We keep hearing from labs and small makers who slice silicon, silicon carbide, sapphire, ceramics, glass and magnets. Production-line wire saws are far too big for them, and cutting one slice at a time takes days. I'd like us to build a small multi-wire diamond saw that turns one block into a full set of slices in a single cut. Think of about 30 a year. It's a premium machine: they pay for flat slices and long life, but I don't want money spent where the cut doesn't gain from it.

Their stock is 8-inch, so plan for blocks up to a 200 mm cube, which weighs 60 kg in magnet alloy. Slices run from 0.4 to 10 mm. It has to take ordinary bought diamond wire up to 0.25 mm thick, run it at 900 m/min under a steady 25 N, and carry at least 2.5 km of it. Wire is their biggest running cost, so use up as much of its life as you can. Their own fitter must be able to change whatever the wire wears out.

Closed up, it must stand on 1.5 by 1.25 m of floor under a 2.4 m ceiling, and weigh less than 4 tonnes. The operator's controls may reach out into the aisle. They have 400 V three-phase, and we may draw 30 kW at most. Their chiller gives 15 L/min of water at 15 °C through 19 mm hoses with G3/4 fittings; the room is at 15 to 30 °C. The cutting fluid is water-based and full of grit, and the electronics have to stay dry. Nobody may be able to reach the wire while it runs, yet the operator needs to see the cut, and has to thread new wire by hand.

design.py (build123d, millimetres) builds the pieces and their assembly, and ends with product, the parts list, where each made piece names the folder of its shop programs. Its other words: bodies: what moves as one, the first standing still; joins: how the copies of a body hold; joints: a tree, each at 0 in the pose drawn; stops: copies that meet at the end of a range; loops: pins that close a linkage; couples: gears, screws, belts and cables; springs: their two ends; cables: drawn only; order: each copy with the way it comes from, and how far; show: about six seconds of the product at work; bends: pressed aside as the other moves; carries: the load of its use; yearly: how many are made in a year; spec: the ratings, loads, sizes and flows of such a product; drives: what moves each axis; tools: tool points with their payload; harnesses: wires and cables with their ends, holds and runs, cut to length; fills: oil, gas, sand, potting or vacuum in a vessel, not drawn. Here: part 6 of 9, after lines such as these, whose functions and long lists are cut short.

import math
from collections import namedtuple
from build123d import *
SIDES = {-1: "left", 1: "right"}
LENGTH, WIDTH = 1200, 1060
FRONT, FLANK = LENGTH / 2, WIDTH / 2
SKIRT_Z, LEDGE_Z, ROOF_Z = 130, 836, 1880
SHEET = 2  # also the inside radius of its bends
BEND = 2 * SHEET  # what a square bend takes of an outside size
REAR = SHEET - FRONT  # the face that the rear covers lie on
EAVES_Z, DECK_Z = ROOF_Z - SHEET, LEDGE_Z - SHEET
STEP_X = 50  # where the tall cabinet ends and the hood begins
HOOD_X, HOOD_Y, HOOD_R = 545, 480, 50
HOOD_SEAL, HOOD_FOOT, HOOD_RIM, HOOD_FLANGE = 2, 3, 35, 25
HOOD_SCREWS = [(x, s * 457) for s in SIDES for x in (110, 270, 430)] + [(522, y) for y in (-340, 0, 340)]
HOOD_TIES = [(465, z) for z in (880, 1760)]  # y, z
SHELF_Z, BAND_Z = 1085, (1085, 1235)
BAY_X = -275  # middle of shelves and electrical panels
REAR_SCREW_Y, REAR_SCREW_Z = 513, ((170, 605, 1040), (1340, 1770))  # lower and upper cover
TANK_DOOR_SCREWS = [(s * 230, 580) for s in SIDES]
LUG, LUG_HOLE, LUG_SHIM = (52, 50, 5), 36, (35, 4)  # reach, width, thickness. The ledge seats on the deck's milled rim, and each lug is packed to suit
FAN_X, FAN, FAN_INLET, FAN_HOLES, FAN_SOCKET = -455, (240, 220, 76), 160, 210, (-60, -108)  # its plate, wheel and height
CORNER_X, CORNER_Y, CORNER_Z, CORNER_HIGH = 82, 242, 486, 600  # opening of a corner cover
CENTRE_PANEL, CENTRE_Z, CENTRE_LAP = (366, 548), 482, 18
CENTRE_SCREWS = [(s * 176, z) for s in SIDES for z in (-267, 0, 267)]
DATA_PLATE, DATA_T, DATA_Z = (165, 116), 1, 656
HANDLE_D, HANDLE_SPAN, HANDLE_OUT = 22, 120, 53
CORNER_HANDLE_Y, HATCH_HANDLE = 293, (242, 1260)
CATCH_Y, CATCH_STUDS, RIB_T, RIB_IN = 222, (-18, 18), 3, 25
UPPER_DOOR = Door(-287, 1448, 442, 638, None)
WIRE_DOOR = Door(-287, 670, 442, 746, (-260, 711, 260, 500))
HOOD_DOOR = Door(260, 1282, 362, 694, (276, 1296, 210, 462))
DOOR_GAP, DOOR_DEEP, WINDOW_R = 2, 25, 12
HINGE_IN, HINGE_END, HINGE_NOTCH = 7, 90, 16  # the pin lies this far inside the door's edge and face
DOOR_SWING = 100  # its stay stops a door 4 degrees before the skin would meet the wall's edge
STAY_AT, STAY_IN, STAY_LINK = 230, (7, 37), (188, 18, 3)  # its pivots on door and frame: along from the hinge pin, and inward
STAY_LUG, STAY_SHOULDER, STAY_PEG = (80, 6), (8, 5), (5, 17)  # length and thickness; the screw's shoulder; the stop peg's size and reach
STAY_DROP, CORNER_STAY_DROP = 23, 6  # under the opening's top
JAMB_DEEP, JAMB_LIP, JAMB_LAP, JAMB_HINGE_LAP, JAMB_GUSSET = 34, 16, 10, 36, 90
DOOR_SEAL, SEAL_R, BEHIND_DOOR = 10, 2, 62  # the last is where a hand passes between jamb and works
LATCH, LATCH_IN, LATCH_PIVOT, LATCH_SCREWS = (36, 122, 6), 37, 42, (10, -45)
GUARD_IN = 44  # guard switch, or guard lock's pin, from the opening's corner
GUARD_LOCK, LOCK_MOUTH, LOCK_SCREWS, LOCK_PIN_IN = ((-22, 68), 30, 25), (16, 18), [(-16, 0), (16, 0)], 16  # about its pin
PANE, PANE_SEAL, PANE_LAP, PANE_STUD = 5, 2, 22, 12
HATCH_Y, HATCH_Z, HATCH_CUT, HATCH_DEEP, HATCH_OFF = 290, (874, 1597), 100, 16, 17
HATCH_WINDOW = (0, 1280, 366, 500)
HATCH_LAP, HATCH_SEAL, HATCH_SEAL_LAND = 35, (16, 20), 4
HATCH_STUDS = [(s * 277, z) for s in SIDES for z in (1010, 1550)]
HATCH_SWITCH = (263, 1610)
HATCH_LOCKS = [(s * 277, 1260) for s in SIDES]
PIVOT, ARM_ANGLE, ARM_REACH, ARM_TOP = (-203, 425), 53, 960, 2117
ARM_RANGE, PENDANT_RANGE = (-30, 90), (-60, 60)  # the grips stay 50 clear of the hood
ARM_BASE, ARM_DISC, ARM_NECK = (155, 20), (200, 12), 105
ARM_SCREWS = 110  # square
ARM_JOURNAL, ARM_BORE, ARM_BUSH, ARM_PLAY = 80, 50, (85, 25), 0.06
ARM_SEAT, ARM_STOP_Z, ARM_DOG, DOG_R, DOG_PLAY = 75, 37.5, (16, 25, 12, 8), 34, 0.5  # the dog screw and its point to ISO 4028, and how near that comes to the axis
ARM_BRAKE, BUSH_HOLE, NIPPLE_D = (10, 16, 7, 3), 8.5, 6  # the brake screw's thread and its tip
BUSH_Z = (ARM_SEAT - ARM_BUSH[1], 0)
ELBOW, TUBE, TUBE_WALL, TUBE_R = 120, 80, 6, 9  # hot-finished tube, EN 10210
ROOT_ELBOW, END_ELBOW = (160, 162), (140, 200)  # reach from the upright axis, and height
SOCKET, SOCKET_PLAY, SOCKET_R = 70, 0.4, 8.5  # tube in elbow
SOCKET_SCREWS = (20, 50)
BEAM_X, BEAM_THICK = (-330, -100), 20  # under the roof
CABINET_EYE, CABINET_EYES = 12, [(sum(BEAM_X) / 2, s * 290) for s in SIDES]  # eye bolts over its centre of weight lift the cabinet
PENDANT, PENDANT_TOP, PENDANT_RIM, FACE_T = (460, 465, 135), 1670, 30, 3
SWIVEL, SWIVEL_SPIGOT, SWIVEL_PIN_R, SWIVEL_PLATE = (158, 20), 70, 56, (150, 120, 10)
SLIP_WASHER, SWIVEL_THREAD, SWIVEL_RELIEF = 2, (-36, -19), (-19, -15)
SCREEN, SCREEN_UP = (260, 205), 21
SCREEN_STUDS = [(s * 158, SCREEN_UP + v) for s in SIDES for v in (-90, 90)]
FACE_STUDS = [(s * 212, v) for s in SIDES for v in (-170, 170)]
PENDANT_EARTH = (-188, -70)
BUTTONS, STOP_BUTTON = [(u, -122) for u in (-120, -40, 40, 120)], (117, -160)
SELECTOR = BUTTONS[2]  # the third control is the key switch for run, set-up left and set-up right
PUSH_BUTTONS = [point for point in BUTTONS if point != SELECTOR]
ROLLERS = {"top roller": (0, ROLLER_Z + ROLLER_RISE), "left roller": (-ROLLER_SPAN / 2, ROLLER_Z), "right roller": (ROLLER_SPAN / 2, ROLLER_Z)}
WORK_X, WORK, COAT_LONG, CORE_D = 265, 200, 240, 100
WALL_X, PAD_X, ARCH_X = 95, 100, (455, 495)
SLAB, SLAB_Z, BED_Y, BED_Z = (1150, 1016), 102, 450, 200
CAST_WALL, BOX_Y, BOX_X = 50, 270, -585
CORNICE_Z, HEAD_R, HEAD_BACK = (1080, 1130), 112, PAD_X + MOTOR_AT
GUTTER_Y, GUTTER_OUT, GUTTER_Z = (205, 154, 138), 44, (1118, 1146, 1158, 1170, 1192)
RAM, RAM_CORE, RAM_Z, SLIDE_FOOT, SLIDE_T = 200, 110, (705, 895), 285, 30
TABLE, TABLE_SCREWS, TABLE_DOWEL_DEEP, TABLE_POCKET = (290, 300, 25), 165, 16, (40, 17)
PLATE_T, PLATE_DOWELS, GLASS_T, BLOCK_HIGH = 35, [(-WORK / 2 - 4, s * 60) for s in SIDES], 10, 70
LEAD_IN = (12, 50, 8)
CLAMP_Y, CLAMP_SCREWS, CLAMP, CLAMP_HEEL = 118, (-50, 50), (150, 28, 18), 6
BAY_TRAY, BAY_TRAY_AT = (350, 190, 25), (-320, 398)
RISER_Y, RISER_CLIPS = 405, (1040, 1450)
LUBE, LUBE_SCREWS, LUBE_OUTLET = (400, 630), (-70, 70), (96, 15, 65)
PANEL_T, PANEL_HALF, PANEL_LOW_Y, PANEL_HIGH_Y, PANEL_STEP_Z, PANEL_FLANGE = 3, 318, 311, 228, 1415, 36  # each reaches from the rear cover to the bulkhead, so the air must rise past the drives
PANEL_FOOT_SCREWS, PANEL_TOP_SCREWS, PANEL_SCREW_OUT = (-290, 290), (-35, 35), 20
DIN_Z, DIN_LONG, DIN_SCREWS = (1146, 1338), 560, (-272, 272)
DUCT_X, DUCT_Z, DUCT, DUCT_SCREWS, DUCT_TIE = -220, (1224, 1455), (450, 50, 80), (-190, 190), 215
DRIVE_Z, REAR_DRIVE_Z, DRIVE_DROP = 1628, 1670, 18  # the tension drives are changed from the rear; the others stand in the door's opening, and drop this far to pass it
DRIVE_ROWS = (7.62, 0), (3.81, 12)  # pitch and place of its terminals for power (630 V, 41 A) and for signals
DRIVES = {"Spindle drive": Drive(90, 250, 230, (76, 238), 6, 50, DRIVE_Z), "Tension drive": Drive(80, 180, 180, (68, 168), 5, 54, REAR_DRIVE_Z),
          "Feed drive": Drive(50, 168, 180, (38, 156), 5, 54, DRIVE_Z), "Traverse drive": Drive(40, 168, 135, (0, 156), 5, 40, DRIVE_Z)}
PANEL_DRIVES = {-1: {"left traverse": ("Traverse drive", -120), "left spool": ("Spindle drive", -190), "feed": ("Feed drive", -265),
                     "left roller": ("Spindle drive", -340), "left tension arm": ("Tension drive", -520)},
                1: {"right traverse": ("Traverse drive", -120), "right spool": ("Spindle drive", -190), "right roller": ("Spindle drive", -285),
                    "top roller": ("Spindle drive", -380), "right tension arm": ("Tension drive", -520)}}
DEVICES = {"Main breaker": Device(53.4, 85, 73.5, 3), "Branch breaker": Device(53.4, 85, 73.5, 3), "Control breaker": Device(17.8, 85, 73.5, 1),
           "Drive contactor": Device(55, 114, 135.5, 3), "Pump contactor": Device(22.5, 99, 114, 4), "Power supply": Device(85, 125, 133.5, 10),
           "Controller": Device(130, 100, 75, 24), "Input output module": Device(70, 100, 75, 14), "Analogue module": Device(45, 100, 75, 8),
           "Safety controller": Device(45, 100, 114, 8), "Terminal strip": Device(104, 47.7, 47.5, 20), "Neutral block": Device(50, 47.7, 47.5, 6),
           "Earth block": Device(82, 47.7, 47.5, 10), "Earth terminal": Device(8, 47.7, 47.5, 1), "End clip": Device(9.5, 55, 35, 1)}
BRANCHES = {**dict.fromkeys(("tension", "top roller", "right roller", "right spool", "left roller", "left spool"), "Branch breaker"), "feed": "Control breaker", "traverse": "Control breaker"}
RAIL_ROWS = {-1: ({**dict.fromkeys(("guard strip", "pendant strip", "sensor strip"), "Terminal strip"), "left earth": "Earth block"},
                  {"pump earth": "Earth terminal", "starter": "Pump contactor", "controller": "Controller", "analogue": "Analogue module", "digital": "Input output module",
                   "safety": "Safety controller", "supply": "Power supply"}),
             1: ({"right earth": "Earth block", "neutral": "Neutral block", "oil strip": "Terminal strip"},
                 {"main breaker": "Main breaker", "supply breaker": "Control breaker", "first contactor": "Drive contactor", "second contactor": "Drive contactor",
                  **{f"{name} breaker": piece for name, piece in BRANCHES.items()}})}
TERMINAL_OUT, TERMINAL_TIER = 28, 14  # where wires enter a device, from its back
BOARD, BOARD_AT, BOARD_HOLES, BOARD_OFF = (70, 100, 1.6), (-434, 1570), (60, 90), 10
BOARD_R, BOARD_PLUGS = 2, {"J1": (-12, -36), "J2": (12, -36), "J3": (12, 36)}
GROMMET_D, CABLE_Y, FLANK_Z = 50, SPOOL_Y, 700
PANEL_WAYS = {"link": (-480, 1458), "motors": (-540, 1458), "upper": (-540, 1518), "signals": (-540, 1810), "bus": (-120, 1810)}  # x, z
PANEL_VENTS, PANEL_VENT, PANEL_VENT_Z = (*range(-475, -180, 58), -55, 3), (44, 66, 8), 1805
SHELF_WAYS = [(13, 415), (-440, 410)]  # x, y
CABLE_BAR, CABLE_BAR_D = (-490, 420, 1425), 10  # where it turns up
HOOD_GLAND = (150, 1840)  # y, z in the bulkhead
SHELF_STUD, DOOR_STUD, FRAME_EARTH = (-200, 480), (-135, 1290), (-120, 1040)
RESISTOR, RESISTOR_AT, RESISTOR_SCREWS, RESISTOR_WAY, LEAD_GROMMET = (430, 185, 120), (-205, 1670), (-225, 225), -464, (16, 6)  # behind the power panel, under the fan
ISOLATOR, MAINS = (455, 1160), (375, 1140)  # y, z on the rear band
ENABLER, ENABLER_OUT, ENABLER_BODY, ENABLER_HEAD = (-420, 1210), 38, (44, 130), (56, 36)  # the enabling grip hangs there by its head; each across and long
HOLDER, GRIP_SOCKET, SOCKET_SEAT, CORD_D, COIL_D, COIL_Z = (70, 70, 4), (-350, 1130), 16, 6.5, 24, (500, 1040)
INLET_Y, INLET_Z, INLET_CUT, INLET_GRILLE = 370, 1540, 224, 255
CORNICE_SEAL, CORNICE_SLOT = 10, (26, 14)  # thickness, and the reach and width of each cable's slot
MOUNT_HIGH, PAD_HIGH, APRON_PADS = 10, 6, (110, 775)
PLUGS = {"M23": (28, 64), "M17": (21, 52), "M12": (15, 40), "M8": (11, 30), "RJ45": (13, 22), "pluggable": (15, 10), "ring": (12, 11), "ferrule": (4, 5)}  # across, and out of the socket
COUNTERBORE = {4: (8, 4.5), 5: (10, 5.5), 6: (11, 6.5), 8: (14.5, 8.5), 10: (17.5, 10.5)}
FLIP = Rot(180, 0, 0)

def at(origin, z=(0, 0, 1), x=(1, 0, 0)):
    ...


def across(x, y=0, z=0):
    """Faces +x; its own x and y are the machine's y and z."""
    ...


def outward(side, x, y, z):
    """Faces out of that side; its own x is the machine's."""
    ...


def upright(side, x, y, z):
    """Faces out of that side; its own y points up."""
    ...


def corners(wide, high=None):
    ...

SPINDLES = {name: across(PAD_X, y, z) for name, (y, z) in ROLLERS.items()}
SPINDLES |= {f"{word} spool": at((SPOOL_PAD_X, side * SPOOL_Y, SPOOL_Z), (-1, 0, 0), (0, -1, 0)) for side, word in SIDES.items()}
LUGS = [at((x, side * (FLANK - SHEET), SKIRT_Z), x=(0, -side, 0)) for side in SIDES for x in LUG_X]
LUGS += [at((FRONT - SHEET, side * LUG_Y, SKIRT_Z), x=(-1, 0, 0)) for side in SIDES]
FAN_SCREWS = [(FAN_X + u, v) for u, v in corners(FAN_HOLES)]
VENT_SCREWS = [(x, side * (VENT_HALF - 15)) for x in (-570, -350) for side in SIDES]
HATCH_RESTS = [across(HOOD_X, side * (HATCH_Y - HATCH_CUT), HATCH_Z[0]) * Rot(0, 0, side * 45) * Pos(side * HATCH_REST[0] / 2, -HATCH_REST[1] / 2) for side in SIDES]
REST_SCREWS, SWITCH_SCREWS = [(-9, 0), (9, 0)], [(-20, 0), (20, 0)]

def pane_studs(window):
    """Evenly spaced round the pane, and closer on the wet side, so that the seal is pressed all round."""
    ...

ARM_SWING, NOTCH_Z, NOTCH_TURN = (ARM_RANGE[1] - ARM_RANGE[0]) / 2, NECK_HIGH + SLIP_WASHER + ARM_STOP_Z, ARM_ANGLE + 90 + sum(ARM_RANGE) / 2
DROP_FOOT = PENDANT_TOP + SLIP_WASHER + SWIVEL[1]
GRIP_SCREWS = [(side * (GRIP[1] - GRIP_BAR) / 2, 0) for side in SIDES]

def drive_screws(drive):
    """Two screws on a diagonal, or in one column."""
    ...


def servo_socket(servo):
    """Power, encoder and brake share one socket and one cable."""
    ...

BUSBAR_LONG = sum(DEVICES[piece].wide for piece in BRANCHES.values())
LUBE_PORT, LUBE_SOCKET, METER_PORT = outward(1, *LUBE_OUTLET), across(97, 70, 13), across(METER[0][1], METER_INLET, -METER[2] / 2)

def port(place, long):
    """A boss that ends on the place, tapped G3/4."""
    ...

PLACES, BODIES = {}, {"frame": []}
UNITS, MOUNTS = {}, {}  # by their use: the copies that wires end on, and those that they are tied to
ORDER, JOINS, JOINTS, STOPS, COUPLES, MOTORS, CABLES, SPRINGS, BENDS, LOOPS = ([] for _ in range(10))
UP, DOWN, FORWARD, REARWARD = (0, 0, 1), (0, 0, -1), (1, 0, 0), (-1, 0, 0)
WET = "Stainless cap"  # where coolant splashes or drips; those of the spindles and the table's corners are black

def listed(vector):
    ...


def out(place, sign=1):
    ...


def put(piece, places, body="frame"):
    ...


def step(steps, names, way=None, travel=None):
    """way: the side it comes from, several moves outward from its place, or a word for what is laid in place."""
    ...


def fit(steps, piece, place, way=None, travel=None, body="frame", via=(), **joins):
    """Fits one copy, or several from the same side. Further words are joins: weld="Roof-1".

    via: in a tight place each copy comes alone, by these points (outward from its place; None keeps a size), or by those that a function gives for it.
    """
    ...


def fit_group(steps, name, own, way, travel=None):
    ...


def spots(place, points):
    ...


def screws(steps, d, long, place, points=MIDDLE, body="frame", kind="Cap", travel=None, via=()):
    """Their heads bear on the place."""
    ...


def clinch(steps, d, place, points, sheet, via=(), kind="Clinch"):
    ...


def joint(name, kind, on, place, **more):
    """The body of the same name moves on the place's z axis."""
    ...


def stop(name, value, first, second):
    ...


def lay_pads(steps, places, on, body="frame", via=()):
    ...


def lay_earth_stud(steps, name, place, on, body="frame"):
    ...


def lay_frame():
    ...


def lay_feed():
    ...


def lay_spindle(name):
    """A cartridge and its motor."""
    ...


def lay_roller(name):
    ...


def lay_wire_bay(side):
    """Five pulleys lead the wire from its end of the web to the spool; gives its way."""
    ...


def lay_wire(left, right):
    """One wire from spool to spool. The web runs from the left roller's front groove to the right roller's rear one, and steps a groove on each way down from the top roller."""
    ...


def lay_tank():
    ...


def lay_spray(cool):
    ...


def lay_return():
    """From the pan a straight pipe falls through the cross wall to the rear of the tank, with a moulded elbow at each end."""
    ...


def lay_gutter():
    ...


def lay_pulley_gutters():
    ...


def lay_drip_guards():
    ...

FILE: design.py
def lay_panel(cabinet, side):
    steps, bay = [], upright(side, BAY_X, 0, 0)
    panel = fit(steps, "Control panel" if side < 0 else "Power panel", bay)
    fit(steps, "Panel grommet", [upright(side, x, PANEL_HIGH_Y, z) for x, z in PANEL_WAYS.values()], out(bay), 15, snap=panel)
    for z, depth in zip(DUCT_Z, (PANEL_LOW_Y, PANEL_HIGH_Y)):
        place = upright(side, DUCT_X, depth, z)
        UNITS[side, z] = fit(steps, "Cable duct", place, out(bay), 100)
        screws(steps, 5, 6, place * Pos(0, 0, 2), [(u, 0) for u in DUCT_SCREWS], kind="Button")
    place = upright(side, DUCT_X - DUCT_TIE, PANEL_HIGH_Y + 2, DUCT_Z[1])  # for the link between the panels
    MOUNTS[f"{SIDES[side]} link"] = fit(steps, "Tie mount", place, out(bay), 100), place * Pos(0, 0, MOUNT_HIGH)
    for z, row in zip(DIN_Z, RAIL_ROWS[side]):
        row = {"rear clip": "End clip", **row, "front clip": "End clip"}
        place, edge = bay * Pos(0, z, PANEL_LOW_Y), -sum(DEVICES[piece].wide for piece in row.values()) / 2
        rail = fit(steps, "Din rail", place, out(bay), 100)
        screws(steps, 5, 6, place * Pos(0, 0, 1), [(u, 0) for u in DIN_SCREWS], kind="Button")
        for name, piece in row.items():
            UNITS[name] = fit(steps, piece, place * Pos(-side * (edge + DEVICES[piece].wide / 2), 0, 2), FORWARD, PANEL_HALF - edge + 10, clamp=[rail] if piece == "End clip" else [])
            edge += DEVICES[piece].wide
    if side < 0:
        place = upright(side, BOARD_AT[0], PANEL_HIGH_Y - PANEL_T, BOARD_AT[1])
        fit(steps, "Board standoff", spots(place, corners(*BOARD_HOLES)), out(bay, -1), 15, press=panel)
        fit(steps, "Tension board", place * Pos(0, 0, BOARD_OFF), out(bay), 250)
        screws(steps, 3, 6, place * Pos(0, 0, BOARD_OFF + BOARD[2]), corners(*BOARD_HOLES))
    else:
        place = upright(side, BAY_X + edge - DEVICES["End clip"].wide - BUSBAR_LONG / 2, PANEL_LOW_Y + 2, DIN_Z[1] + DEVICES["Branch breaker"].high / 2)
        fit(steps, "Busbar", place, UP, 15, press=[UNITS[f"{name} breaker"] for name in BRANCHES])
        fit(steps, "Lead grommet", upright(side, RESISTOR_WAY, PANEL_HIGH_Y, RESISTOR_AT[1]), out(bay), 250, snap=panel)
        place = at((RESISTOR_AT[0], PANEL_HIGH_Y - PANEL_T, RESISTOR_AT[1]), out(bay, -1))
        UNITS["resistor"] = fit(steps, "Braking resistor", place, out(place), 20)
        screws(steps, 5, 6, place * Pos(0, 0, 3), [(u, 0) for u in RESISTOR_SCREWS], kind="Button")
    fit_group(cabinet, f"{SIDES[side]} panel", steps, [[0, -side * 180, 0], [0, 0, -1800]])
    screws(cabinet, 6, 12, Pos(BAY_X, side * (PANEL_LOW_Y + PANEL_SCREW_OUT), SHELF_Z + PANEL_T), [(u, 0) for u in PANEL_FOOT_SCREWS],
           via=[(BAY_X, side * (FLANK - BEHIND_DOOR), None), (None, None, UPPER_DOOR.z)])
    screws(cabinet, 6, 12, Pos(BAY_X, side * (PANEL_HIGH_Y + PANEL_SCREW_OUT), EAVES_Z - BEAM_THICK - PANEL_T) * FLIP, [(u, 0) for u in PANEL_TOP_SCREWS], travel=30)


def lay_drives():
    """They go into the finished cabinet, each by the way that it is changed."""
    for side, own in PANEL_DRIVES.items():
        for name, (piece, x) in own.items():
            drive = DRIVES[piece]
            place = upright(side, x, PANEL_HIGH_Y, drive.z)
            by_door = [(None, None, drive.z - DRIVE_DROP), (None, side * (FLANK - BEHIND_DOOR), None), (UPPER_DOOR.x, None, None), (None, side * WIDTH, None)]
            UNITS[f"{name} drive"] = fit(ORDER, piece, place, out(place), 4, via=[(-LENGTH, None, None)] if piece == "Tension drive" else by_door)
            screws(ORDER, drive.hole - 1, 10, place * Pos(0, 0, 3), drive_screws(drive), kind="Button")


def lay_duct_lids():
    for k, place in enumerate(PLACES["Cable duct"]):
        fit(ORDER, "Duct lid", place * Pos(0, 0, DUCT[2]), out(place), 7, snap=f"Cable duct-{k + 1}",
            via=[(None, math.copysign(FLANK - BEHIND_DOOR - 8, place.position.Y), None), (None, None, DIN_Z[1])] * (place.position.Z < BAND_Z[1]))


DOORS = {"upper": (UPPER_DOOR, FLANK), "wire": (WIRE_DOOR, FLANK), "hood": (HOOD_DOOR, HOOD_Y)}


def door_place(side, kind):
    door, y = DOORS[kind]
    return at((door.x, side * y, door.z), (0, side, 0), REARWARD)


def hinge_places(side, kind):
    """Each has its pin along y, x toward the free edge and z outward."""
    if kind == "corner":
        pin, high = outward(side, CORNER_X + DOOR_GAP + HINGE_IN, FLANK - HINGE_IN, CORNER_Z), CORNER_HIGH
    else:
        pin, high = door_place(side, kind) * Pos(DOOR_GAP + HINGE_IN - DOORS[kind][0].wide / 2, 0, -HINGE_IN), DOORS[kind][0].high
    return [pin * Pos(0, v * (high / 2 - HINGE_END)) for v in SIDES]


def guard_place(side, kind):
    door, y = DOORS[kind]
    return outward(side, door.x - door.wide / 2 + GUARD_IN, y, door.z + door.high / 2 - GUARD_IN)


def catch_place(side):
    return at((FRONT - SHEET, side * CATCH_Y, CORNER_Z), REARWARD, (0, side, 0))


def stay_points(side, kind):
    """With the door shut: the stay's pivot on the door, its knuckle, and its pivot on the frame."""
    z = CORNER_Z + CORNER_HIGH / 2 - CORNER_STAY_DROP if kind == "corner" else DOORS[kind][0].z + DOORS[kind][0].high / 2 - STAY_DROP
    (near, far), pin = STAY_IN, hinge_places(side, kind)[0]
    knuckle = STAY_AT - math.sqrt(STAY_LINK[0] ** 2 - ((far - near) / 2) ** 2), (near + far) / 2
    return [Vector(*tuple((pin * Pos(u, 0, -w)).position)[:2], z) for u, w in ((STAY_AT, near), knuckle, (STAY_AT, far))]


def lay_stay(steps, side, kind, door, leaf):
    """It comes with the door, and is screwed to the frame once that hangs."""
    first, knuckle, last = stay_points(side, kind)
    hand = SIDES[math.copysign(1, (last - knuckle).cross(first - knuckle).Z)]
    foot, inner, outer = parts = (put("Stay foot", at(first, x=(side, 0, 0)), door) + put("Stay inner link", at(knuckle, x=first - knuckle), f"{door} stay")
                                  + put(f"Stay {hand} link", at(knuckle, x=last - knuckle), f"{door} knuckle"))
    step(steps, parts, (0, -side, 0), 60)
    JOINS.append([foot, leaf, "weld"])
    joint(f"{door} stay", "hinge", door, Pos(first))
    joint(f"{door} knuckle", "hinge", f"{door} stay", Pos(knuckle))
    LOOPS.append({"between": ["frame", f"{door} knuckle"], "at": listed(last + (0, 0, STAY_SHOULDER[1] / 2)), "axis": UP})
    stop(door, DOOR_SWING, inner, outer)


def lay_jamb(steps, side, kind, wall):
    inward = (0, -side, 0)
    leaves = fit(steps, "Hinge fixed leaf", hinge_places(side, kind), inward, 60, weld=wall)
    jamb = kind in DOORS and fit(steps, f"{SIDES[side].title()} hood jamb" if kind == "hood" else f"{kind.title()} jamb", door_place(side, kind) * Pos(0, 0, -JAMB_DEEP) * FLIP, inward, 60, weld=wall)
    lug = at(stay_points(side, kind)[2], x=(side, 0, 0)) * Pos(0, 0, STAY_SHOULDER[1])
    fit(steps, "Jamb lug" if jamb else "Apron lug", lug, inward, 20, weld=jamb or "Apron-1")
    JAMBS[side, kind] = jamb, leaves


def lay_guard_lock(steps, name, place):
    UNITS[f"{name} lock"] = fit(steps, "Guard lock", place, out(place), 60)
    screws(steps, 4, 8, place * Pos(0, 0, -SHEET) * FLIP, LOCK_SCREWS, kind="Button", travel=45)


def lay_guard_switch(steps, side, kind):
    """The doors on the running wire are locked shut; those of the electrical bays are only watched."""
    guard = guard_place(side, kind)
    seat = guard * Pos(0, 0, -JAMB_DEEP) * FLIP
    if kind == "upper":
        UNITS[f"{SIDES[side]} {kind} switch"] = fit(steps, "Guard switch", seat, out(seat), 200)
        fit(steps, "Sensor nut M18", guard * Pos(0, 0, SHEET - JAMB_DEEP), out(guard), 40)
    else:
        lay_guard_lock(steps, f"{SIDES[side]} {kind}", at(seat.position, out(seat), UP if kind == "hood" else FORWARD))


def behind(y=0, z=0):
    return at((-FRONT, y, z), REARWARD, (0, -1, 0))


ENABLER_AT = Pos(-FRONT - ENABLER_OUT, *ENABLER)


def lay_mains(steps):
    switch = put("Isolator body", behind(*ISOLATOR)) + put("Isolator spindle", behind(*ISOLATOR), "isolator")
    step(steps, switch, [[250, 0, 0], [0, 0, 200]])
    fit(steps, "Isolator plate", behind(*ISOLATOR), REARWARD, 20)
    fit(steps, "Isolator knob", behind(*ISOLATOR), REARWARD, 20, "isolator")
    joint("isolator", "hinge", "frame", behind(*ISOLATOR), range=[0, 90], holds_by=switch)
    fit(steps, "Mains gland", behind(*MAINS), REARWARD, 20)
    fit(steps, "Gland nut", across(REAR, *MAINS), [[250, 0, 0], [0, 0, 200]])
    fit(steps, "Grip socket", behind(*GRIP_SOCKET), REARWARD, 20, press="Rear band-1")


def lay_enabling_grip():
    grip = fit(ORDER, "Enabling grip", ENABLER_AT, UP, ENABLER_BODY[1] + 10, rests="Grip holder-1")
    fit(ORDER, "Grip cord", Location(), "threaded", crimp=grip)


def lay_roof(cabinet):
    from_rear = [(None, None, PANEL_VENT_Z), (-LENGTH, None, None)]
    fit(cabinet, "Fan", Pos(FAN_X, 0, ROOF_Z), UP, 20)
    screws(cabinet, 4, 10, Pos(0, 0, EAVES_Z) * FLIP, FAN_SCREWS, kind="Button", via=from_rear)
    steps = []
    clinch(steps, 5, Pos(0, 0, ROOF_Z + SHEET), VENT_SCREWS, fit(steps, "Roof cover", Pos(0, 0, ROOF_Z)), via=[(None, 0, None)])
    fit_group(cabinet, "roof cover", steps, UP, 30)
    screws(cabinet, 5, 10, Pos(0, 0, EAVES_Z) * FLIP, VENT_SCREWS, kind="Button", via=from_rear)


def lay_cabinet():
    steps = []
    apron = fit(steps, "Apron", Location())
    clinch(steps, 4, across(FRONT - SHEET, 0, CENTRE_Z) * FLIP, CENTRE_SCREWS, apron)
    fit(steps, "Weld stud", [catch_place(side) * Pos(0, v) for side in SIDES for v in CATCH_STUDS], REARWARD, 20, weld=apron)
    walls = {side: fit(steps, f"{word.title()} wall", Location(), REARWARD, 50, weld=apron) for side, word in SIDES.items()}
    both = list(walls.values())
    fit(steps, "Ledge", Pos(0, 0, DECK_Z), FORWARD, 600, weld=[apron, *both])
    for side, wall in walls.items():
        clinch(steps, 5, across(STEP_X - SHEET) * Rot(0, 180, 0), [(-side * y, z) for y, z in HOOD_TIES], wall)
        clinch(steps, 5, across(REAR + SHEET), [(side * REAR_SCREW_Y, z) for row in REAR_SCREW_Z for z in row], wall)
        for kind in ("upper", "wire", "corner"):
            lay_jamb(steps, side, kind, wall)
        SHELVES[side] = fit(steps, f"{SIDES[side].title()} shelf", Pos(0, 0, SHELF_Z), (0, -side, 0), 100, weld=wall)
        clinch(steps, 6, Pos(BAY_X, side * (PANEL_LOW_Y + PANEL_SCREW_OUT), SHELF_Z - SHEET) * FLIP, [(u, 0) for u in PANEL_FOOT_SCREWS], SHELVES[side])
    for place in LUGS:
        fit(steps, "Cabinet lug", place * Pos(0, 0, LUG_SHIM[1]), DOWN, 20, weld=apron if place.position.X > CORNER_X else walls[math.copysign(1, place.position.Y)])
    bulkhead = fit(steps, "Bulkhead", across(STEP_X - BEND), UP, 1100, weld=both)
    beam = fit(steps, "Roof beam", Pos(0, 0, EAVES_Z), UP, 30, weld=both)
    roof = fit(steps, "Roof", Pos(0, 0, ROOF_Z), UP, 50, weld=[beam, bulkhead, *both])  # a tight seam all along the bulkhead keeps the mist from the drives
    for side, word in SIDES.items():
        UNITS[f"{word} bar"] = fit(steps, "Cable bar", Pos(CABLE_BAR[0], side * CABLE_BAR[1], CABLE_BAR[2]), [[0, 0, -40], [-700, 0, 0]], weld=[bulkhead, roof])
        lay_earth_stud(steps, f"{word} shelf stud", Pos(SHELF_STUD[0], side * SHELF_STUD[1], SHELF_Z), SHELVES[side])
        lay_earth_stud(steps, f"{word} strap stud", Pos(DOOR_STUD[0], side * SHELF_STUD[1], SHELF_Z), SHELVES[side])
    lay_earth_stud(steps, "cabinet stud", Pos(SHELF_STUD[0], CABLE_Y, SHELF_Z - SHEET) * FLIP, SHELVES[1])
    band = fit(steps, "Rear band", across(-FRONT), REARWARD, 20, weld=both)
    fit(steps, "Grip holder", ENABLER_AT, REARWARD, 20, weld=band)
    fit(steps, "Hose clip", [across(STEP_X - SHEET, RISER_Y, z) for z in RISER_CLIPS], FORWARD, 20)
    screws(steps, 6, 12, across(STEP_X - BEND) * FLIP, [(RISER_Y, -z) for z in RISER_CLIPS], kind="Button")
    fit(steps, "Arm base", Pos(*PIVOT, ROOF_Z), UP, 30)
    fit(steps, "Arm column", Pos(*PIVOT, ROOF_Z + ARM_BASE[1]) * Rot(0, 0, NOTCH_TURN), UP, 30)
    under = Pos(*PIVOT, EAVES_Z - BEAM_THICK) * FLIP
    screws(steps, 10, 55, under, corners(ARM_SCREWS), kind="Washer", travel=70)
    middle = [(None, 0, None)]
    lay_pads(steps, {"column": Pos(BEAM_X[0] + 20, PIVOT[1], EAVES_Z - BEAM_THICK) * FLIP}, beam, via=middle)
    lay_pads(steps, {"roof": Pos(-450, 405, EAVES_Z) * FLIP}, roof, via=middle)
    lay_pads(steps, {"shelf": Pos(-410, -460, SHELF_Z)}, SHELVES[-1], via=middle)
    lay_pads(steps, {f"{word} apron": at((FRONT - SHEET, side * APRON_PADS[0], APRON_PADS[1]), REARWARD, (0, 1, 0)) for side, word in SIDES.items()}, apron)
    lay_mains(steps)
    for side, word in SIDES.items():
        UNITS[f"{word} corner lock"] = fit(steps, "Corner lock", catch_place(side), REARWARD, 20)
        fit(steps, "Flange nut M4", [catch_place(side) * Pos(0, v, 5) for v in CATCH_STUDS], REARWARD, 15)
        for kind in ("upper", "wire"):
            lay_guard_switch(steps, side, kind)
        lay_panel(steps, side)
    for side, shelf in SHELVES.items():
        fit(steps, "Grommet", [Pos(x, side * y, SHELF_Z) for x, y in SHELF_WAYS], UP, 15, snap=shelf)
        lay_pads(steps, {f"{SIDES[side]} lock": Pos(SHELF_WAYS[1][0] + 55, side * SHELF_WAYS[1][1], SHELF_Z - SHEET) * FLIP}, shelf)
    fit(steps, "Hood gland", across(STEP_X - SHEET, *HOOD_GLAND), FORWARD, 20)
    fit(steps, "Gland nut", across(STEP_X - BEND, *HOOD_GLAND) * FLIP, REARWARD, 20)
    lay_pads(steps, {"beam": Pos(sum(BEAM_X) / 2, HOOD_GLAND[0], EAVES_Z - BEAM_THICK) * FLIP}, beam)
    lay_roof(steps)
    fit_group(ORDER, "cabinet", steps, UP, 1600)
    screws(ORDER, CABINET_EYE, BEAM_THICK, Pos(0, 0, ROOF_Z), CABINET_EYES, kind="Set")
    for place in LUGS:
        along = Plane(place).y_dir * math.copysign(1, -Plane(place).y_dir.dot(place.position))
        from_rear = [(None, math.copysign(BAY_TRAY_AT[1], place.position.Y), None), (-LENGTH, None, None)] if place.position.X < 0 else []
        fit(ORDER, "Lug shim", place * Pos(LUG_HOLE, 0), along, 50, via=[(None, None, BED_Z + 20), *from_rear])
        screws(ORDER, 8, 25, place * Pos(LUG_HOLE, 0, LUG_SHIM[1] + LUG[2]), kind="Washer", travel=100, via=from_rear)
    fit(ORDER, "Bulkhead seal", across(STEP_X - SHEET), "threaded", glue=bulkhead)  # laid round the headstock by hand
    fit(ORDER, "Ledge seal", Pos(0, 0, DECK_Z), "poured", glue=["Ledge-1", "Frame-1"])


def lay_rear():
    for side in SIDES:
        fit(ORDER, "Bay tray", Pos(BAY_TRAY_AT[0], side * BAY_TRAY_AT[1], BED_Z - 3) * FLIP, [[0, 0, 44], [-500, 0, 0]], rests="Frame-1")
    steps = []
    clinch(steps, 6, across(REAR), TANK_DOOR_SCREWS, fit(steps, "Tank cover", across(-FRONT)))
    fit_group(ORDER, "tank cover", steps, REARWARD, 60)
    fit(ORDER, "Tank door", across(-FRONT - SHEET), REARWARD, 30)
    fit(ORDER, "Thumb screw", [behind(*point) * Pos(0, 0, SHEET) for point in TANK_DOOR_SCREWS], REARWARD, 20)
    fit(ORDER, "Cornice seal", Pos(0, 0, CORNICE_Z[1] - CORNICE_SEAL), "threaded", glue="Frame-1")  # tucked into the gap by hand
    cover = fit(ORDER, "Motor cover", across(-FRONT), REARWARD, 50)
    screws(ORDER, 5, 10, behind(), [(side * REAR_SCREW_Y, z) for side in SIDES for row in REAR_SCREW_Z for z in row], kind="Button")
    fit(ORDER, "Inlet filter", [behind(side * INLET_Y, INLET_Z) for side in SIDES], REARWARD, 40, snap=cover)


HOOD_PADS = {"left ceiling": (150, -280, (0, 1, 0)), "mid hood": (150, 30, (0, 1, 0)), "right ceiling": (150, 310, (0, 1, 0)), "front hood": (420, HATCH_SWITCH[0], FORWARD),
             "front ceiling": (500, -60, (0, 1, 0))}
FRONT_PADS = (310, 1620)  # y, z beside the hatch


def lay_hood():
    steps, face = [], across(HOOD_X)
    shell = fit(steps, "Hood shell", Location())
    for side in SIDES:
        lay_jamb(steps, side, "hood", shell)
    foot = fit(steps, "Hood foot", Pos(0, 0, LEDGE_Z + HOOD_SEAL), DOWN, 20, weld=shell)
    top = fit(steps, "Hood top", Pos(0, 0, EAVES_Z), UP, 20, weld=shell)
    lay_pads(steps, {name: at((x, y, EAVES_Z), DOWN, way) for name, (x, y, way) in HOOD_PADS.items()}, top)
    fit(steps, "Hood seal", Pos(0, 0, LEDGE_Z), DOWN, 20, glue=foot)
    lay_pads(steps, {f"{word} front": at((HOOD_X - SHEET, side * FRONT_PADS[0], FRONT_PADS[1]), REARWARD, UP) for side, word in SIDES.items()}, shell)
    for (side, word), point in zip(SIDES.items(), HATCH_LOCKS):
        lay_guard_switch(steps, side, "hood")
        lay_guard_lock(steps, f"{word} hatch", at((HOOD_X - SHEET, *point), REARWARD, UP))
    sockets = fit(steps, "Catch socket", spots(face, HATCH_STUDS), FORWARD, 20, snap=shell)
    for piece, place, points in [("Hatch rest", place, REST_SCREWS) for place in HATCH_RESTS] + [("Hatch switch", face * Pos(*HATCH_SWITCH), SWITCH_SCREWS)]:
        fit(steps, piece, place, FORWARD, 20)
        screws(steps, 4, 8, place * Pos(0, 0, -SHEET) * FLIP, points, kind="Button")
    fit_group(ORDER, "hood", steps, FORWARD, 600)

    def opening(point):
        if point.X > ARCH_X[1]:
            return [(None, 0, HATCH_Z[0] + HATCH_CUT)]
        return [(HOOD_DOOR.x, math.copysign(HOOD_Y - BEHIND_DOOR, point.Y), None), (None, None, HOOD_DOOR.z)]

    screws(ORDER, 6, 20, Pos(0, 0, LEDGE_Z + HOOD_SEAL + HOOD_FOOT), HOOD_SCREWS, kind="Washer", via=opening)
    screws(ORDER, 5, 12, across(STEP_X + SHEET), [(side * y, z) for y, z in HOOD_TIES for side in SIDES], kind="Washer", via=opening)
    fit(ORDER, "Hood seam seal", Location(), "poured", glue=[shell, top, "Bulkhead-1", "Left wall-1", "Right wall-1"])
    return sockets


def lay_window(steps, kind, window, inside, sheet, body):
    points = pane_studs(window)
    fit(steps, "Weld stud", spots(inside, points), out(inside), 30, body, weld=sheet)
    fit(steps, f"{kind} pane seal", inside, out(inside), 30, body)
    fit(steps, f"{kind} pane", inside * Pos(0, 0, PANE_SEAL), out(inside), 30, body)
    fit(steps, "Flange nut M4", spots(inside * Pos(0, 0, PANE_SEAL + PANE), points), out(inside), 20, body)


def lay_hinge_pins(side, kind, free_z, via):
    """The pins drop in from above, and the stay's screw goes in from below. They come from inside, at a height where the way is free."""
    for place, leaf in zip(hinge_places(side, kind), JAMBS[side, kind][1]):
        round_lip = [*[Pos(22, 0)] * (kind == "hood"), Pos(30, 0, HINGE_IN - BEHIND_DOOR)]
        fit(ORDER, "Hinge pin", Pos(place.position), UP, max(41, free_z - place.position.Z), press=leaf,
            via=[*((*tuple((place * point).position)[:2], None) for point in round_lip), (None, None, free_z), *via])
    fit(ORDER, "Stay screw", Pos(stay_points(side, kind)[2]), DOWN, 20, via=[(None, None, free_z), *via])


def lay_handle(steps, place, body):
    fit(steps, "Handle", place, FORWARD, 20, body)
    screws(steps, 8, 16, place * Pos(0, 0, -SHEET) * FLIP, [(0, side * HANDLE_SPAN / 2) for side in SIDES], body, "Button")


def lay_door(side, kind):
    steps, name, (door, y), place = [], f"{SIDES[side]} {kind} door", DOORS[kind], door_place(side, kind)
    (jamb, _), hinges, inward = JAMBS[side, kind], hinge_places(side, kind), out(place, -1)
    spindle, lever = upright(side, door.x - door.wide / 2 + LATCH_IN, y, door.z + LATCH_PIVOT), f"{SIDES[side]} {kind} latch"
    free_z = GUTTER_Z[0] + 20 if kind == "hood" else door.z
    to_hatch = [(WORK_X, side * (y - BEHIND_DOOR), None), (None, None, free_z), (None, 0, None)] if kind == "hood" else []
    seal = fit(ORDER, f"{kind.title()} door seal", place * Pos(0, 0, SHEET - JAMB_DEEP), "threaded", glue=jamb)  # bent through the opening by hand
    leaf = fit(steps, name.capitalize(), place, body=name)
    fit(steps, "Hinge door leaf", hinges, inward, 40, name, weld=leaf)
    joint(name, "hinge", "frame", hinges[0] * Rot(90, 0, 0), range=[0, DOOR_SWING], after={lever: 90}, holds_by="hand")
    lay_stay(steps, side, kind, name, leaf)
    if kind == "upper":
        lay_earth_stud(steps, f"{SIDES[side]} door stud", outward(side, DOOR_STUD[0], y - SHEET, DOOR_STUD[1]) * FLIP, leaf, name)
    if door.window:
        lay_window(steps, kind.title(), door.window, outward(side, door.window[0], y - SHEET, door.window[1]) * FLIP, leaf, name)
    actuator = guard_place(side, kind) * Pos(0, 0, -SHEET) * FLIP
    if kind == "upper":
        fit(steps, "Guard magnet", actuator, inward, 30, name, glue=leaf)
    else:
        fit(steps, "Door lock pin", actuator, inward, 30, name, weld=leaf)
    latch = put(f"{SIDES[side].title()} latch body", spindle, name) + put("Latch lever", spindle, lever)
    step(steps, latch, out(place), 50)
    screws(steps, 4, 6, spindle * Pos(0, 0, -SHEET) * FLIP, [(0, LATCH_PIVOT - v) for v in LATCH_SCREWS], name, "Button")
    fit_group(ORDER, name, steps, out(place), 60)
    lay_hinge_pins(side, kind, free_z, to_hatch)
    if kind == "hood":
        strip = place * across(JAMB_LIP - SHEET - door.wide / 2, 0, SHEET - JAMB_DEEP)
        BENDS.append([fit(ORDER, "Hinge seal", strip, "threaded", glue=jamb), leaf])  # stuck on with the door open
    fit(ORDER, "Latch cam", spindle, inward, 10, lever, via=to_hatch)
    joint(lever, "hinge", name, spindle * Rot(90 + 90 * side, 0, 0), range=[0, 90], holds_by=latch)
    BENDS.append([seal, leaf])  # the flange by the hinges wipes over the foam as it opens
    stop(name, 0, leaf, seal)


def lay_corner_cover(side):
    steps, name, place = [], f"{SIDES[side]} corner cover", Pos(0, 0, CORNER_Z) * Rot(90 + 90 * side, 0, 0)
    hinges, catch = hinge_places(side, "corner"), UNITS[f"{SIDES[side]} corner lock"]
    cover = fit(steps, "Corner cover", place, body=name)
    fit(steps, "Corner rib", [place * Pos(0, 0, v * (CORNER_HIGH / 2 - RIB_IN)) for v in SIDES], (-1, -side, 0), 60, name, weld=cover)
    fit(steps, "Hinge door leaf", hinges, (0, -side, 0), 40, name, weld=cover)
    joint(name, "hinge", "frame", hinges[0] * Rot(90, 0, 0), range=[0, DOOR_SWING], holds_by=[catch, cover])
    lay_stay(steps, side, "corner", name, cover)
    fit(steps, "Lock tongue", catch_place(side), REARWARD, 30, name, weld=cover)
    lay_handle(steps, across(FRONT, side * CORNER_HANDLE_Y, CORNER_Z), name)
    fit_group(ORDER, name, steps, (1, side, 0), 100)
    lay_hinge_pins(side, "corner", WIRE_DOOR.z - HINGE_END, [])
    stop(name, 0, cover, catch)


def lay_hatch(sockets):
    steps, face = [], across(HOOD_X + HATCH_OFF)
    inside = HOOD_X + HATCH_OFF - SHEET
    hatch = fit(steps, "Hatch", face, body="hatch")
    studs = fit(steps, "Catch stud", spots(across(HOOD_X), HATCH_STUDS), REARWARD, 30, "hatch", weld=hatch)
    fit(steps, "Hatch lock pin", [across(inside, *point) * FLIP for point in HATCH_LOCKS], REARWARD, 30, "hatch", weld=hatch)
    lay_window(steps, "Hatch", HATCH_WINDOW, across(inside, *HATCH_WINDOW[:2]) * FLIP, hatch, "hatch")
    BENDS.append([fit(steps, "Hatch seal", across(inside - HATCH_SEAL[1]), REARWARD, 30, "hatch", glue=hatch), "Hood shell-1"])
    fit(steps, "Guard magnet", across(inside, HATCH_SWITCH[0], HATCH_Z[1] - 13) * FLIP, REARWARD, 30, "hatch", glue=hatch)
    for side in SIDES:
        lay_handle(steps, face * Pos(side * HATCH_HANDLE[0], HATCH_HANDLE[1]), "hatch")
    fit_group(ORDER, "hatch", steps, FORWARD, 60)
    joint("hatch", "slide", "frame", face * Pos(*HATCH_WINDOW[:2]), range=[0, 400], comes_out=True, holds_by=[sockets[0], studs[0]])  # four studs hold it, and once off them it is carried
    stop("hatch", 0, studs[0], sockets[0])

def lay_pendant():
    arm = Pos(*PIVOT, 0) * Rot(0, 0, ARM_ANGLE)
    under = arm * Pos(0, 0, ARM_TOP - ROOT_ELBOW[1])
    fit(ORDER, "Arm thrust washer", under * FLIP, UP, 90)

    steps, beam_x, drop = [], ROOT_ELBOW[0] - SOCKET, arm * Pos(ARM_REACH, 0, 0)
    along, far_side = Plane(arm).x_dir, arm * outward(1, 0, ELBOW / 2 - COUNTERBORE[6][1], 0)
    root = fit(steps, "Root elbow", arm * Pos(0, 0, ARM_TOP), body="pendant arm")
    for z in BUSH_Z:
        fit(steps, "Arm bush", under * Pos(0, 0, z), DOWN, 90, "pendant arm", press=root)
    fit(steps, "Arm beam", arm * at((beam_x, 0, ARM_TOP - ELBOW / 2), FORWARD, DOWN), along, 90, "pendant arm")
    screws(steps, 6, 20, far_side, [(ROOT_ELBOW[0] - u, ELBOW / 2 - ARM_TOP) for u in SOCKET_SCREWS], "pendant arm")
    fit(steps, "End elbow", drop * Pos(0, 0, ARM_TOP) * Rot(0, 0, 180), along, 90, "pendant arm")
    screws(steps, 6, 20, far_side, [(ARM_REACH - END_ELBOW[0] + u, ELBOW / 2 - ARM_TOP) for u in SOCKET_SCREWS], "pendant arm")
    welded, swivel = [], drop * Pos(0, 0, PENDANT_TOP + SLIP_WASHER)
    flange = fit(welded, "Swivel flange", swivel, body="pendant arm")
    fit(welded, "Drop tube", drop * Pos(0, 0, DROP_FOOT), UP, 20, "pendant arm", weld=flange)
    pin = fit(welded, "Dowel pin", swivel * Pos(SWIVEL_PIN_R, 0, -12), DOWN, 40, "pendant arm", press=flange)
    fit_group(steps, "drop tube", welded, DOWN, 90)
    screws(steps, 6, 20, far_side, [(ARM_REACH, END_ELBOW[1] - ARM_TOP - u) for u in SOCKET_SCREWS], "pendant arm")
    fit_group(ORDER, "pendant arm", steps, UP, 100)
    dog_at = under * outward(1, 0, DOG_R + ARM_DOG[1], ARM_STOP_Z)
    dog = fit(ORDER, "Dog screw", dog_at, out(dog_at), 30, "pendant arm")
    brake_at, nipple_at = (under * outward(1, 0, y, z + ARM_BUSH[1] / 2) for y, z in zip(((ARM_JOURNAL - ARM_PLAY) / 2 + sum(ARM_BRAKE[1::2]), ELBOW / 2), BUSH_Z))
    brake = fit(ORDER, "Brake screw", brake_at, out(brake_at), 25, "pendant arm")
    fit(ORDER, "Grease nipple", nipple_at, out(nipple_at), 10, "pendant arm")

    steps, (wide, high, deep) = [], PENDANT
    front, roof = drop * upright(-1, 0, deep / 2, PENDANT_TOP - high / 2), drop * Pos(0, 0, PENDANT_TOP - SHEET)
    back, inside = out(front, -1), front * Pos(0, 0, -SHEET) * Rot(0, 180, 0)
    case = fit(steps, "Pendant case", front, body="pendant")
    plate = fit(steps, "Swivel plate", roof, back, deep, "pendant", weld=case)
    fit(steps, "Weld stud", spots(inside, FACE_STUDS), back, deep, "pendant", weld=case)
    panel, face = [], front * Pos(0, 0, -SHEET)
    sheet = fit(panel, "Pendant face", face, body="pendant")
    fit(panel, "Weld stud", spots(inside * Pos(0, 0, 3), SCREEN_STUDS), back, 20, "pendant", weld=sheet)
    lay_earth_stud(panel, "pendant stud", face * Pos(*PENDANT_EARTH, -FACE_T) * FLIP, sheet, "pendant")
    screen = face * Pos(0, SCREEN_UP, -3)
    touch = put("Screen case", screen, "pendant") + put("Screen glass", screen, "pendant")
    step(panel, touch, back, 30)
    JOINS.append([*touch, "glue"])
    lay_pads(panel, {"screen": screen * at((0, 60, -50), DOWN, (0, 1, 0))}, touch[0], "pendant")
    fit(panel, "Flange nut M4", spots(inside * Pos(0, 0, 6), SCREEN_STUDS), back, 60, "pendant")
    for points, body, cap, contacts in ((PUSH_BUTTONS, "Button body", "Button cap", "Contact block"), ([SELECTOR], "Selector body", "Selector barrel", "Selector contact block"),
                                        ([STOP_BUTTON], "Stop button body", "Stop head", "Stop contact block")):
        for place in spots(face, points):
            step(panel, put(body, place, "pendant") + put(cap, place, "pendant"), out(front), 30)
            fit(panel, contacts, place, back, 30, "pendant")
    fit_group(steps, "pendant face", panel, back, deep + 40)
    fit(steps, "Pendant pillar", spots(inside * Pos(0, 0, 3), FACE_STUDS), back, deep, "pendant")
    for side in SIDES:
        place = front * at((side * wide / 2, 0, -deep / 2), (side, 0, 0), (0, 1, 0))
        fit(steps, "Pendant grip", place, out(place), 20, "pendant")
        screws(steps, 6, 12, place * Pos(0, 0, -SHEET) * FLIP, GRIP_SCREWS, "pendant")
    slip = fit(ORDER, "Slip washer", swivel * FLIP, DOWN, 50, "pendant arm")
    fit_group(ORDER, "pendant", steps, DOWN, 50)
    fit(ORDER, "Slip washer", roof * Pos(0, 0, -SWIVEL_PLATE[2]) * FLIP, DOWN, 28, "pendant arm")
    fit(ORDER, "Lock nut M70", roof * Pos(0, 0, -SWIVEL_PLATE[2] - SLIP_WASHER) * FLIP, DOWN, 28, "pendant arm")
    fit(ORDER, "Pendant back", front * Pos(0, 0, -deep), back, 20, "pendant")
    screws(ORDER, 4, 10, inside * Pos(0, 0, deep - SHEET), FACE_STUDS, "pendant", "Button")

    joint("pendant arm", "hinge", "frame", under, range=ARM_RANGE, holds_by=[brake, "Arm column-1"])
    joint("pendant", "hinge", "pendant arm", swivel, range=PENDANT_RANGE, holds_by=[slip, case])
    for value in ARM_RANGE:
        stop("pendant arm", value, dog, "Arm column-1")
    for value in PENDANT_RANGE:
        stop("pendant", value, plate, pin)


def lay_work():
    steps, top = [], Pos(WORK_X, 0, TABLE_Z)
    plate = fit(steps, "Work plate", top, body="feed", rests="Table-1")  # two strap clamps press it on the table with about 14 kN
    glass = fit(steps, "Glass strip", top * Pos(0, 0, PLATE_T), UP, 20, "feed", rests=plate)  # the user bonds it down for each cut
    work = fit(steps, "Workpiece", top * Pos(0, 0, PLATE_T + GLASS_T), UP, 20, "feed", glue=glass)
    fit(steps, "Lead-in strip", top * Pos((LEAD_IN[0] - WORK) / 2, 0, PLATE_T + GLASS_T + BLOCK_HIGH), UP, 20, "feed", glue=work)
    fit_group(ORDER, "work", steps, FORWARD, 450)
    for side in SIDES:
        place = top * Rot(0, 0, 90 - 90 * side) * Pos(0, CLAMP_Y)
        fit(ORDER, "Work clamp", place, FORWARD, 450, "feed")
        screws(ORDER, 8, 30, place * Pos(0, 0, CLAMP[2]), [(x, 0) for x in CLAMP_SCREWS], "feed", kind=WET)


def lay_lube():
    pump = upright(1, LUBE[0], BOX_Y, LUBE[1])
    fit(ORDER, "Lube pump", pump, out(pump), 300)
    screws(ORDER, 6, 16, pump * Pos(0, 100, 3), [(u, 0) for u in LUBE_SCREWS])
    fit(ORDER, "Oil fitting", pump * LUBE_PORT, out(pump * LUBE_PORT), 20)


def lay_front():
    place = across(FRONT, 0, CENTRE_Z)
    panel = fit(ORDER, "Centre panel", place, FORWARD, 20)
    screws(ORDER, 4, 8, place * Pos(0, 0, SHEET), CENTRE_SCREWS, kind="Button")
    fit(ORDER, "Data plate", across(FRONT + SHEET, 0, DATA_Z), FORWARD, 10, glue=panel)


TABLE_Z = RAM_Z[1] + TABLE[2]
HOSES, JAMBS, SHELVES = {}, {}, {}
TURNS = dict.fromkeys(ROLLERS, 1)  # how far each roller, pulley and spool turns with one turn of the web


def lay_machine():
    lay_frame()
    for name in SPINDLES:
        lay_spindle(name)
    lay_feed()
    lay_gutter()
    lay_wire(*[lay_wire_bay(side) for side in SIDES])
    cool = lay_tank()
    lay_return()
    lay_cabinet()
    lay_drives()
    lay_pulley_gutters()
    for name in ROLLERS:
        lay_roller(name)
    lay_drip_guards()
    lay_spray(cool)
    sockets = lay_hood()
    lay_lube()
    lay_pendant()
    lay_duct_lids()
    for side in SIDES:
        lay_corner_cover(side)
        for kind in DOORS:
            lay_door(side, kind)
    lay_rear()
    lay_enabling_grip()
    lay_front()
    lay_work()
    lay_hatch(sockets)


def web_at(degrees):
    return {name: round(degrees * ratio) for name, ratio in TURNS.items()}


def copies(name, piece):
    return [place * piece for place in PLACES[name]]


# ======== Wiring

HARNESSES = []
WIRED_AFTER = "Lock nut M70-1"  # hood and pendant are on; doors, covers and lids are still off
Step = namedtuple("Step", "point name hold")


def to(x=None, y=None, z=None):
    """A corner of a cable's way; a size left out stays as it was."""
    return Step((x, y, z), None, None)


def fork(name, *point, **sizes):
    return Step(to(*point, **sizes).point, name, {})


def tie(on, *point, **sizes):
    return Step(to(*point, **sizes).point, None, {"tie": UNITS[on]})


def gland(copy, *point, **sizes):
    return Step(to(*point, **sizes).point, None, {"by": copy})


def piece_of(copy):
    return copy.rpartition("-")[0]


def place_of(copy):
    return PLACES[piece_of(copy)][int(copy.rpartition("-")[2]) - 1]


def rounded(points, r):
    """The points that lead a cable round these corners, and its length."""
    legs = [b - a for a, b in zip(points, points[1:])]
    turns = [math.radians(a.get_angle(b)) for a, b in zip(legs, legs[1:])]
    wanted = [0, *(r * math.tan(turn / 2) for turn in turns), 0]
    led, long = [], sum(leg.length for leg in legs)
    for k, turn in enumerate(turns):
        if turn > 0.01:
            back = wanted[k + 1] * min(1, *(legs[n].length / (wanted[n] + wanted[n + 1]) for n in (k, k + 1)))
            a, b, corner = legs[k].normalized(), legs[k + 1].normalized(), points[k + 1]
            led += [corner - a * back, corner + (b - a).normalized() * (back * math.tan(turn / 4)), corner + b * back]
            long -= back * (2 - turn / math.tan(turn / 2))
    return [[round(v, 1) for v in point] for point, last in zip(led, points[:1] + led) if min((point - last).length, (point - points[-1]).length) > 2], long


class Harness:
    def __init__(self, name, after=WIRED_AFTER):
        self.ends, self.holds, self.runs, self.wires, self.cables, self.points = {}, {}, [], [], [], {}
        HARNESSES.append({"name": name.capitalize(), "after": after, "ends": self.ends, "holds": self.holds, "runs": self.runs, "wires": self.wires, "cables": self.cables})

    def end(self, name, on, by, point, way, **more):
        self.ends[name] = {**({"on": UNITS.get(on, on)} if on else {}), "by": by, "at": listed(point), "along" if by == "strip" else "out": listed(way), **more}
        self.points[name] = Vector(point) + Vector(way) * PLUGS.get(by.split()[0], (0, 0))[1]
        return name

    def socket(self, name, on, by, place, **more):
        """place: the socket's mouth, in the unit's own sizes."""
        mouth = place_of(UNITS.get(on, on)) * place
        return self.end(name, on, by, mouth.position, out(mouth), row=listed(Plane(mouth).x_dir), **more)

    def terminals(self, unit, edge, first, last, tier=0, ways=None, name=None):
        """On the top (1) or bottom (-1) edge of a device on a rail, counted from the rear, tier after tier."""
        device, middle = DEVICES[piece_of(UNITS[unit])], place_of(UNITS[unit]).position
        ways, side = ways or device.ways, math.copysign(1, middle.Y)
        pins = {str(k + 1): middle + Vector(device.wide * ((k % ways + 0.5) / ways - 0.5), side * (TERMINAL_OUT + TERMINAL_TIER * (tier + k // ways)), edge * device.high / 2) for k in range(first - 1, last)}
        name = name or f"{unit} {'top' if edge > 0 else 'foot'}"
        return self.end(name, unit, "ferrule", sum(pins.values(), Vector()) / len(pins), (0, 0, edge), pins={pin: listed(point) for pin, point in pins.items()})

    def ring(self, stud, way):
        return self.end(stud, stud, "ring M6", (place_of(UNITS[stud]) * Pos(0, 0, 4)).position, way, row=out(place_of(UNITS[stud])))

    def drive(self, axis, port, shift=0):
        """Power terminals stand in one row, and those for 24 V and signals in another; the numbers run on from the one to the other."""
        copy = UNITS[f"{axis} drive"]
        drive, back = DRIVES[piece_of(copy)], place_of(copy).position
        rows, edge, deep = {"supply": ((6, 4), -1, drive.sink + 25), "output": ((4, 4), -1, min(drive.deep - 25, CABLE_Y - PANEL_HIGH_Y)), "resistor": ((2,), -1, 132),
                            "bus in": ((), 1, 104), "bus out": ((), 1, 124)}[port]
        mouth = back + Vector(shift, math.copysign(deep, back.Y), edge * (drive.high / 2 - 2.5 * drive.hole))
        if not rows:
            return self.end(f"{axis} {port}", copy, "RJ45", mouth, (0, 0, edge), row=[0, 1, 0], keyed="marked sleeves")
        pins = [mouth + Vector(off, pitch * (k - (count - 1) / 2), 0) for count, (pitch, off) in zip(rows, DRIVE_ROWS) for k in range(count)]
        return self.end(f"{axis} {port}", copy, "ferrule", mouth, (0, 0, edge), pins={str(k): listed(point) for k, point in enumerate(pins, 1)})

    def motor(self, axis, way, shift=0):
        """Both ends of a motor's cable, and the cable. Its screen lies on the plug's shell and under the drive's earth clamp."""
        case = next(drive["by"][0] for drive in MOTORS if drive["joint"] == axis)
        servo, size, d, amps = MOTOR_CABLES[case.split()[0]]
        mouth = (place_of(case) * servo_socket(servo)).position + Vector(way) * (PLUGS[servo.plug][0] / 2 + 1)
        ends = self.drive(axis, "output", shift), self.end(f"{axis} motor", case, f"{servo.plug} 8", mouth, way)
        cores = [*((phase, colour, amps) for phase, colour in zip("UVW", PHASES.values())), ("PE", EARTH, 0), ("DATA+", "white 0.25 mm2", 0.2), ("DATA-", "blue 0.25 mm2", 0.2),
                 *[("BRAKE+", "red 0.5 mm2", 0.5), ("BRAKE-", "violet 0.5 mm2", 0.5)] * (axis == "feed")]
        self.cable(f"4x{size} screened servo cable with data pair", d, *ends, [(net, k, k, colour, load) for k, (net, colour, load) in enumerate(cores, 1)])
        return ends

    def board(self, plug):
        self.ends[plug] = {"board": "Tension board-1", "ref": plug, "out": [0, -1, 0], "fitted_in_place": True, "keyed": "coding pins"}
        self.points[plug] = (place_of("Tension board-1") * Pos(*BOARD_PLUGS[plug], 21)).position
        return plug

    def over(self, end, **sizes):
        """A corner in line with an end."""
        return to(**{**dict(zip("xyz", self.points[end])), **sizes})

    def lay(self, d, r, *way, **words):
        """A bundle of that diameter and bend radius, through ends, mounts and forks by name, and through steps."""
        points, stations = [], []
        for item in way:
            if isinstance(item, str) and item in MOUNTS and item not in self.points:
                item = Step(tuple((MOUNTS[item][1] * Pos(0, 0, d / 2)).position), item, {"tie": MOUNTS[item][0]})
            elif isinstance(item, str):
                item = Step(tuple(self.points[item]), item, None)
            points.append(Vector(*(tuple(points[-1])[k] if size is None else size for k, size in enumerate(item.point))))
            if item.name or item.hold:
                stations.append((len(points) - 1, item))
        names = []
        for k, item in stations:
            names.append(item.name or f"hold {len(self.holds) + 1}")
            if item.hold is not None:
                along = points[k] - points[k - 1] if k else points[1] - points[0]
                self.holds[names[-1]], self.points[names[-1]] = {**item.hold, "at": listed(points[k]), "along": listed(along.normalized())}, points[k]
        for (a, _), (b, _), first, last in zip(stations, stations[1:], names, names[1:]):
            led, long = rounded(points[a:b + 1], r)
            self.runs.append({"via": [first, math.ceil(long), *(map(listed, points[a + 1:b]) if "dressed" in words else led), last], **words})

    def wire(self, net, size, colour, amps, *stops):
        """From each end and pin on to the next."""
        self.wires += [[net, f"{a}.{m}", f"{b}.{n}", f"{size} mm2 {colour}", amps] for (a, m), (b, n) in zip(stops, stops[1:])]

    def phases(self, name, size, amps, *ends):
        for pin, (phase, colour) in enumerate(PHASES.items(), 1):
            self.wire(f"{name} {phase}", size, colour, amps, *((end, pin) for end in ends))

    def cable(self, kind, d, first, last, cores=()):
        self.cables.append({"kind": kind, "d": d, "from": first, "to": last, **({"cores": [[net, str(a), str(b), *rest] for net, a, b, *rest in cores]} if cores else {})})

    def sensor(self, plug, strip, *cores):
        """cores: net and terminal for each pin of the plug, to IEC 60947-5-2; None for one that is free."""
        self.cable("4x0.34 cable", 5, plug, strip, [(core[0], pin, core[1], colour, 0.05) for pin, (core, colour) in enumerate(zip(cores, SENSOR_COLOURS), 1) if core])

    def lock(self, plug, strip, *cores):
        """cores: net and terminal for both contacts of a guard lock, then for its solenoid."""
        self.cable("6x0.25 cable", 5.6, plug, strip, [(net, pin, terminal, colour, 0.05 if pin < 5 else 0.17)
                                                      for pin, ((net, terminal), colour) in enumerate(zip(cores, (*SENSOR_COLOURS, "grey", "pink")), 1)])


PHASES, EARTH, SENSOR_COLOURS = {"L1": "brown", "L2": "black", "L3": "grey"}, "green-yellow", ("brown", "white", "blue", "black")
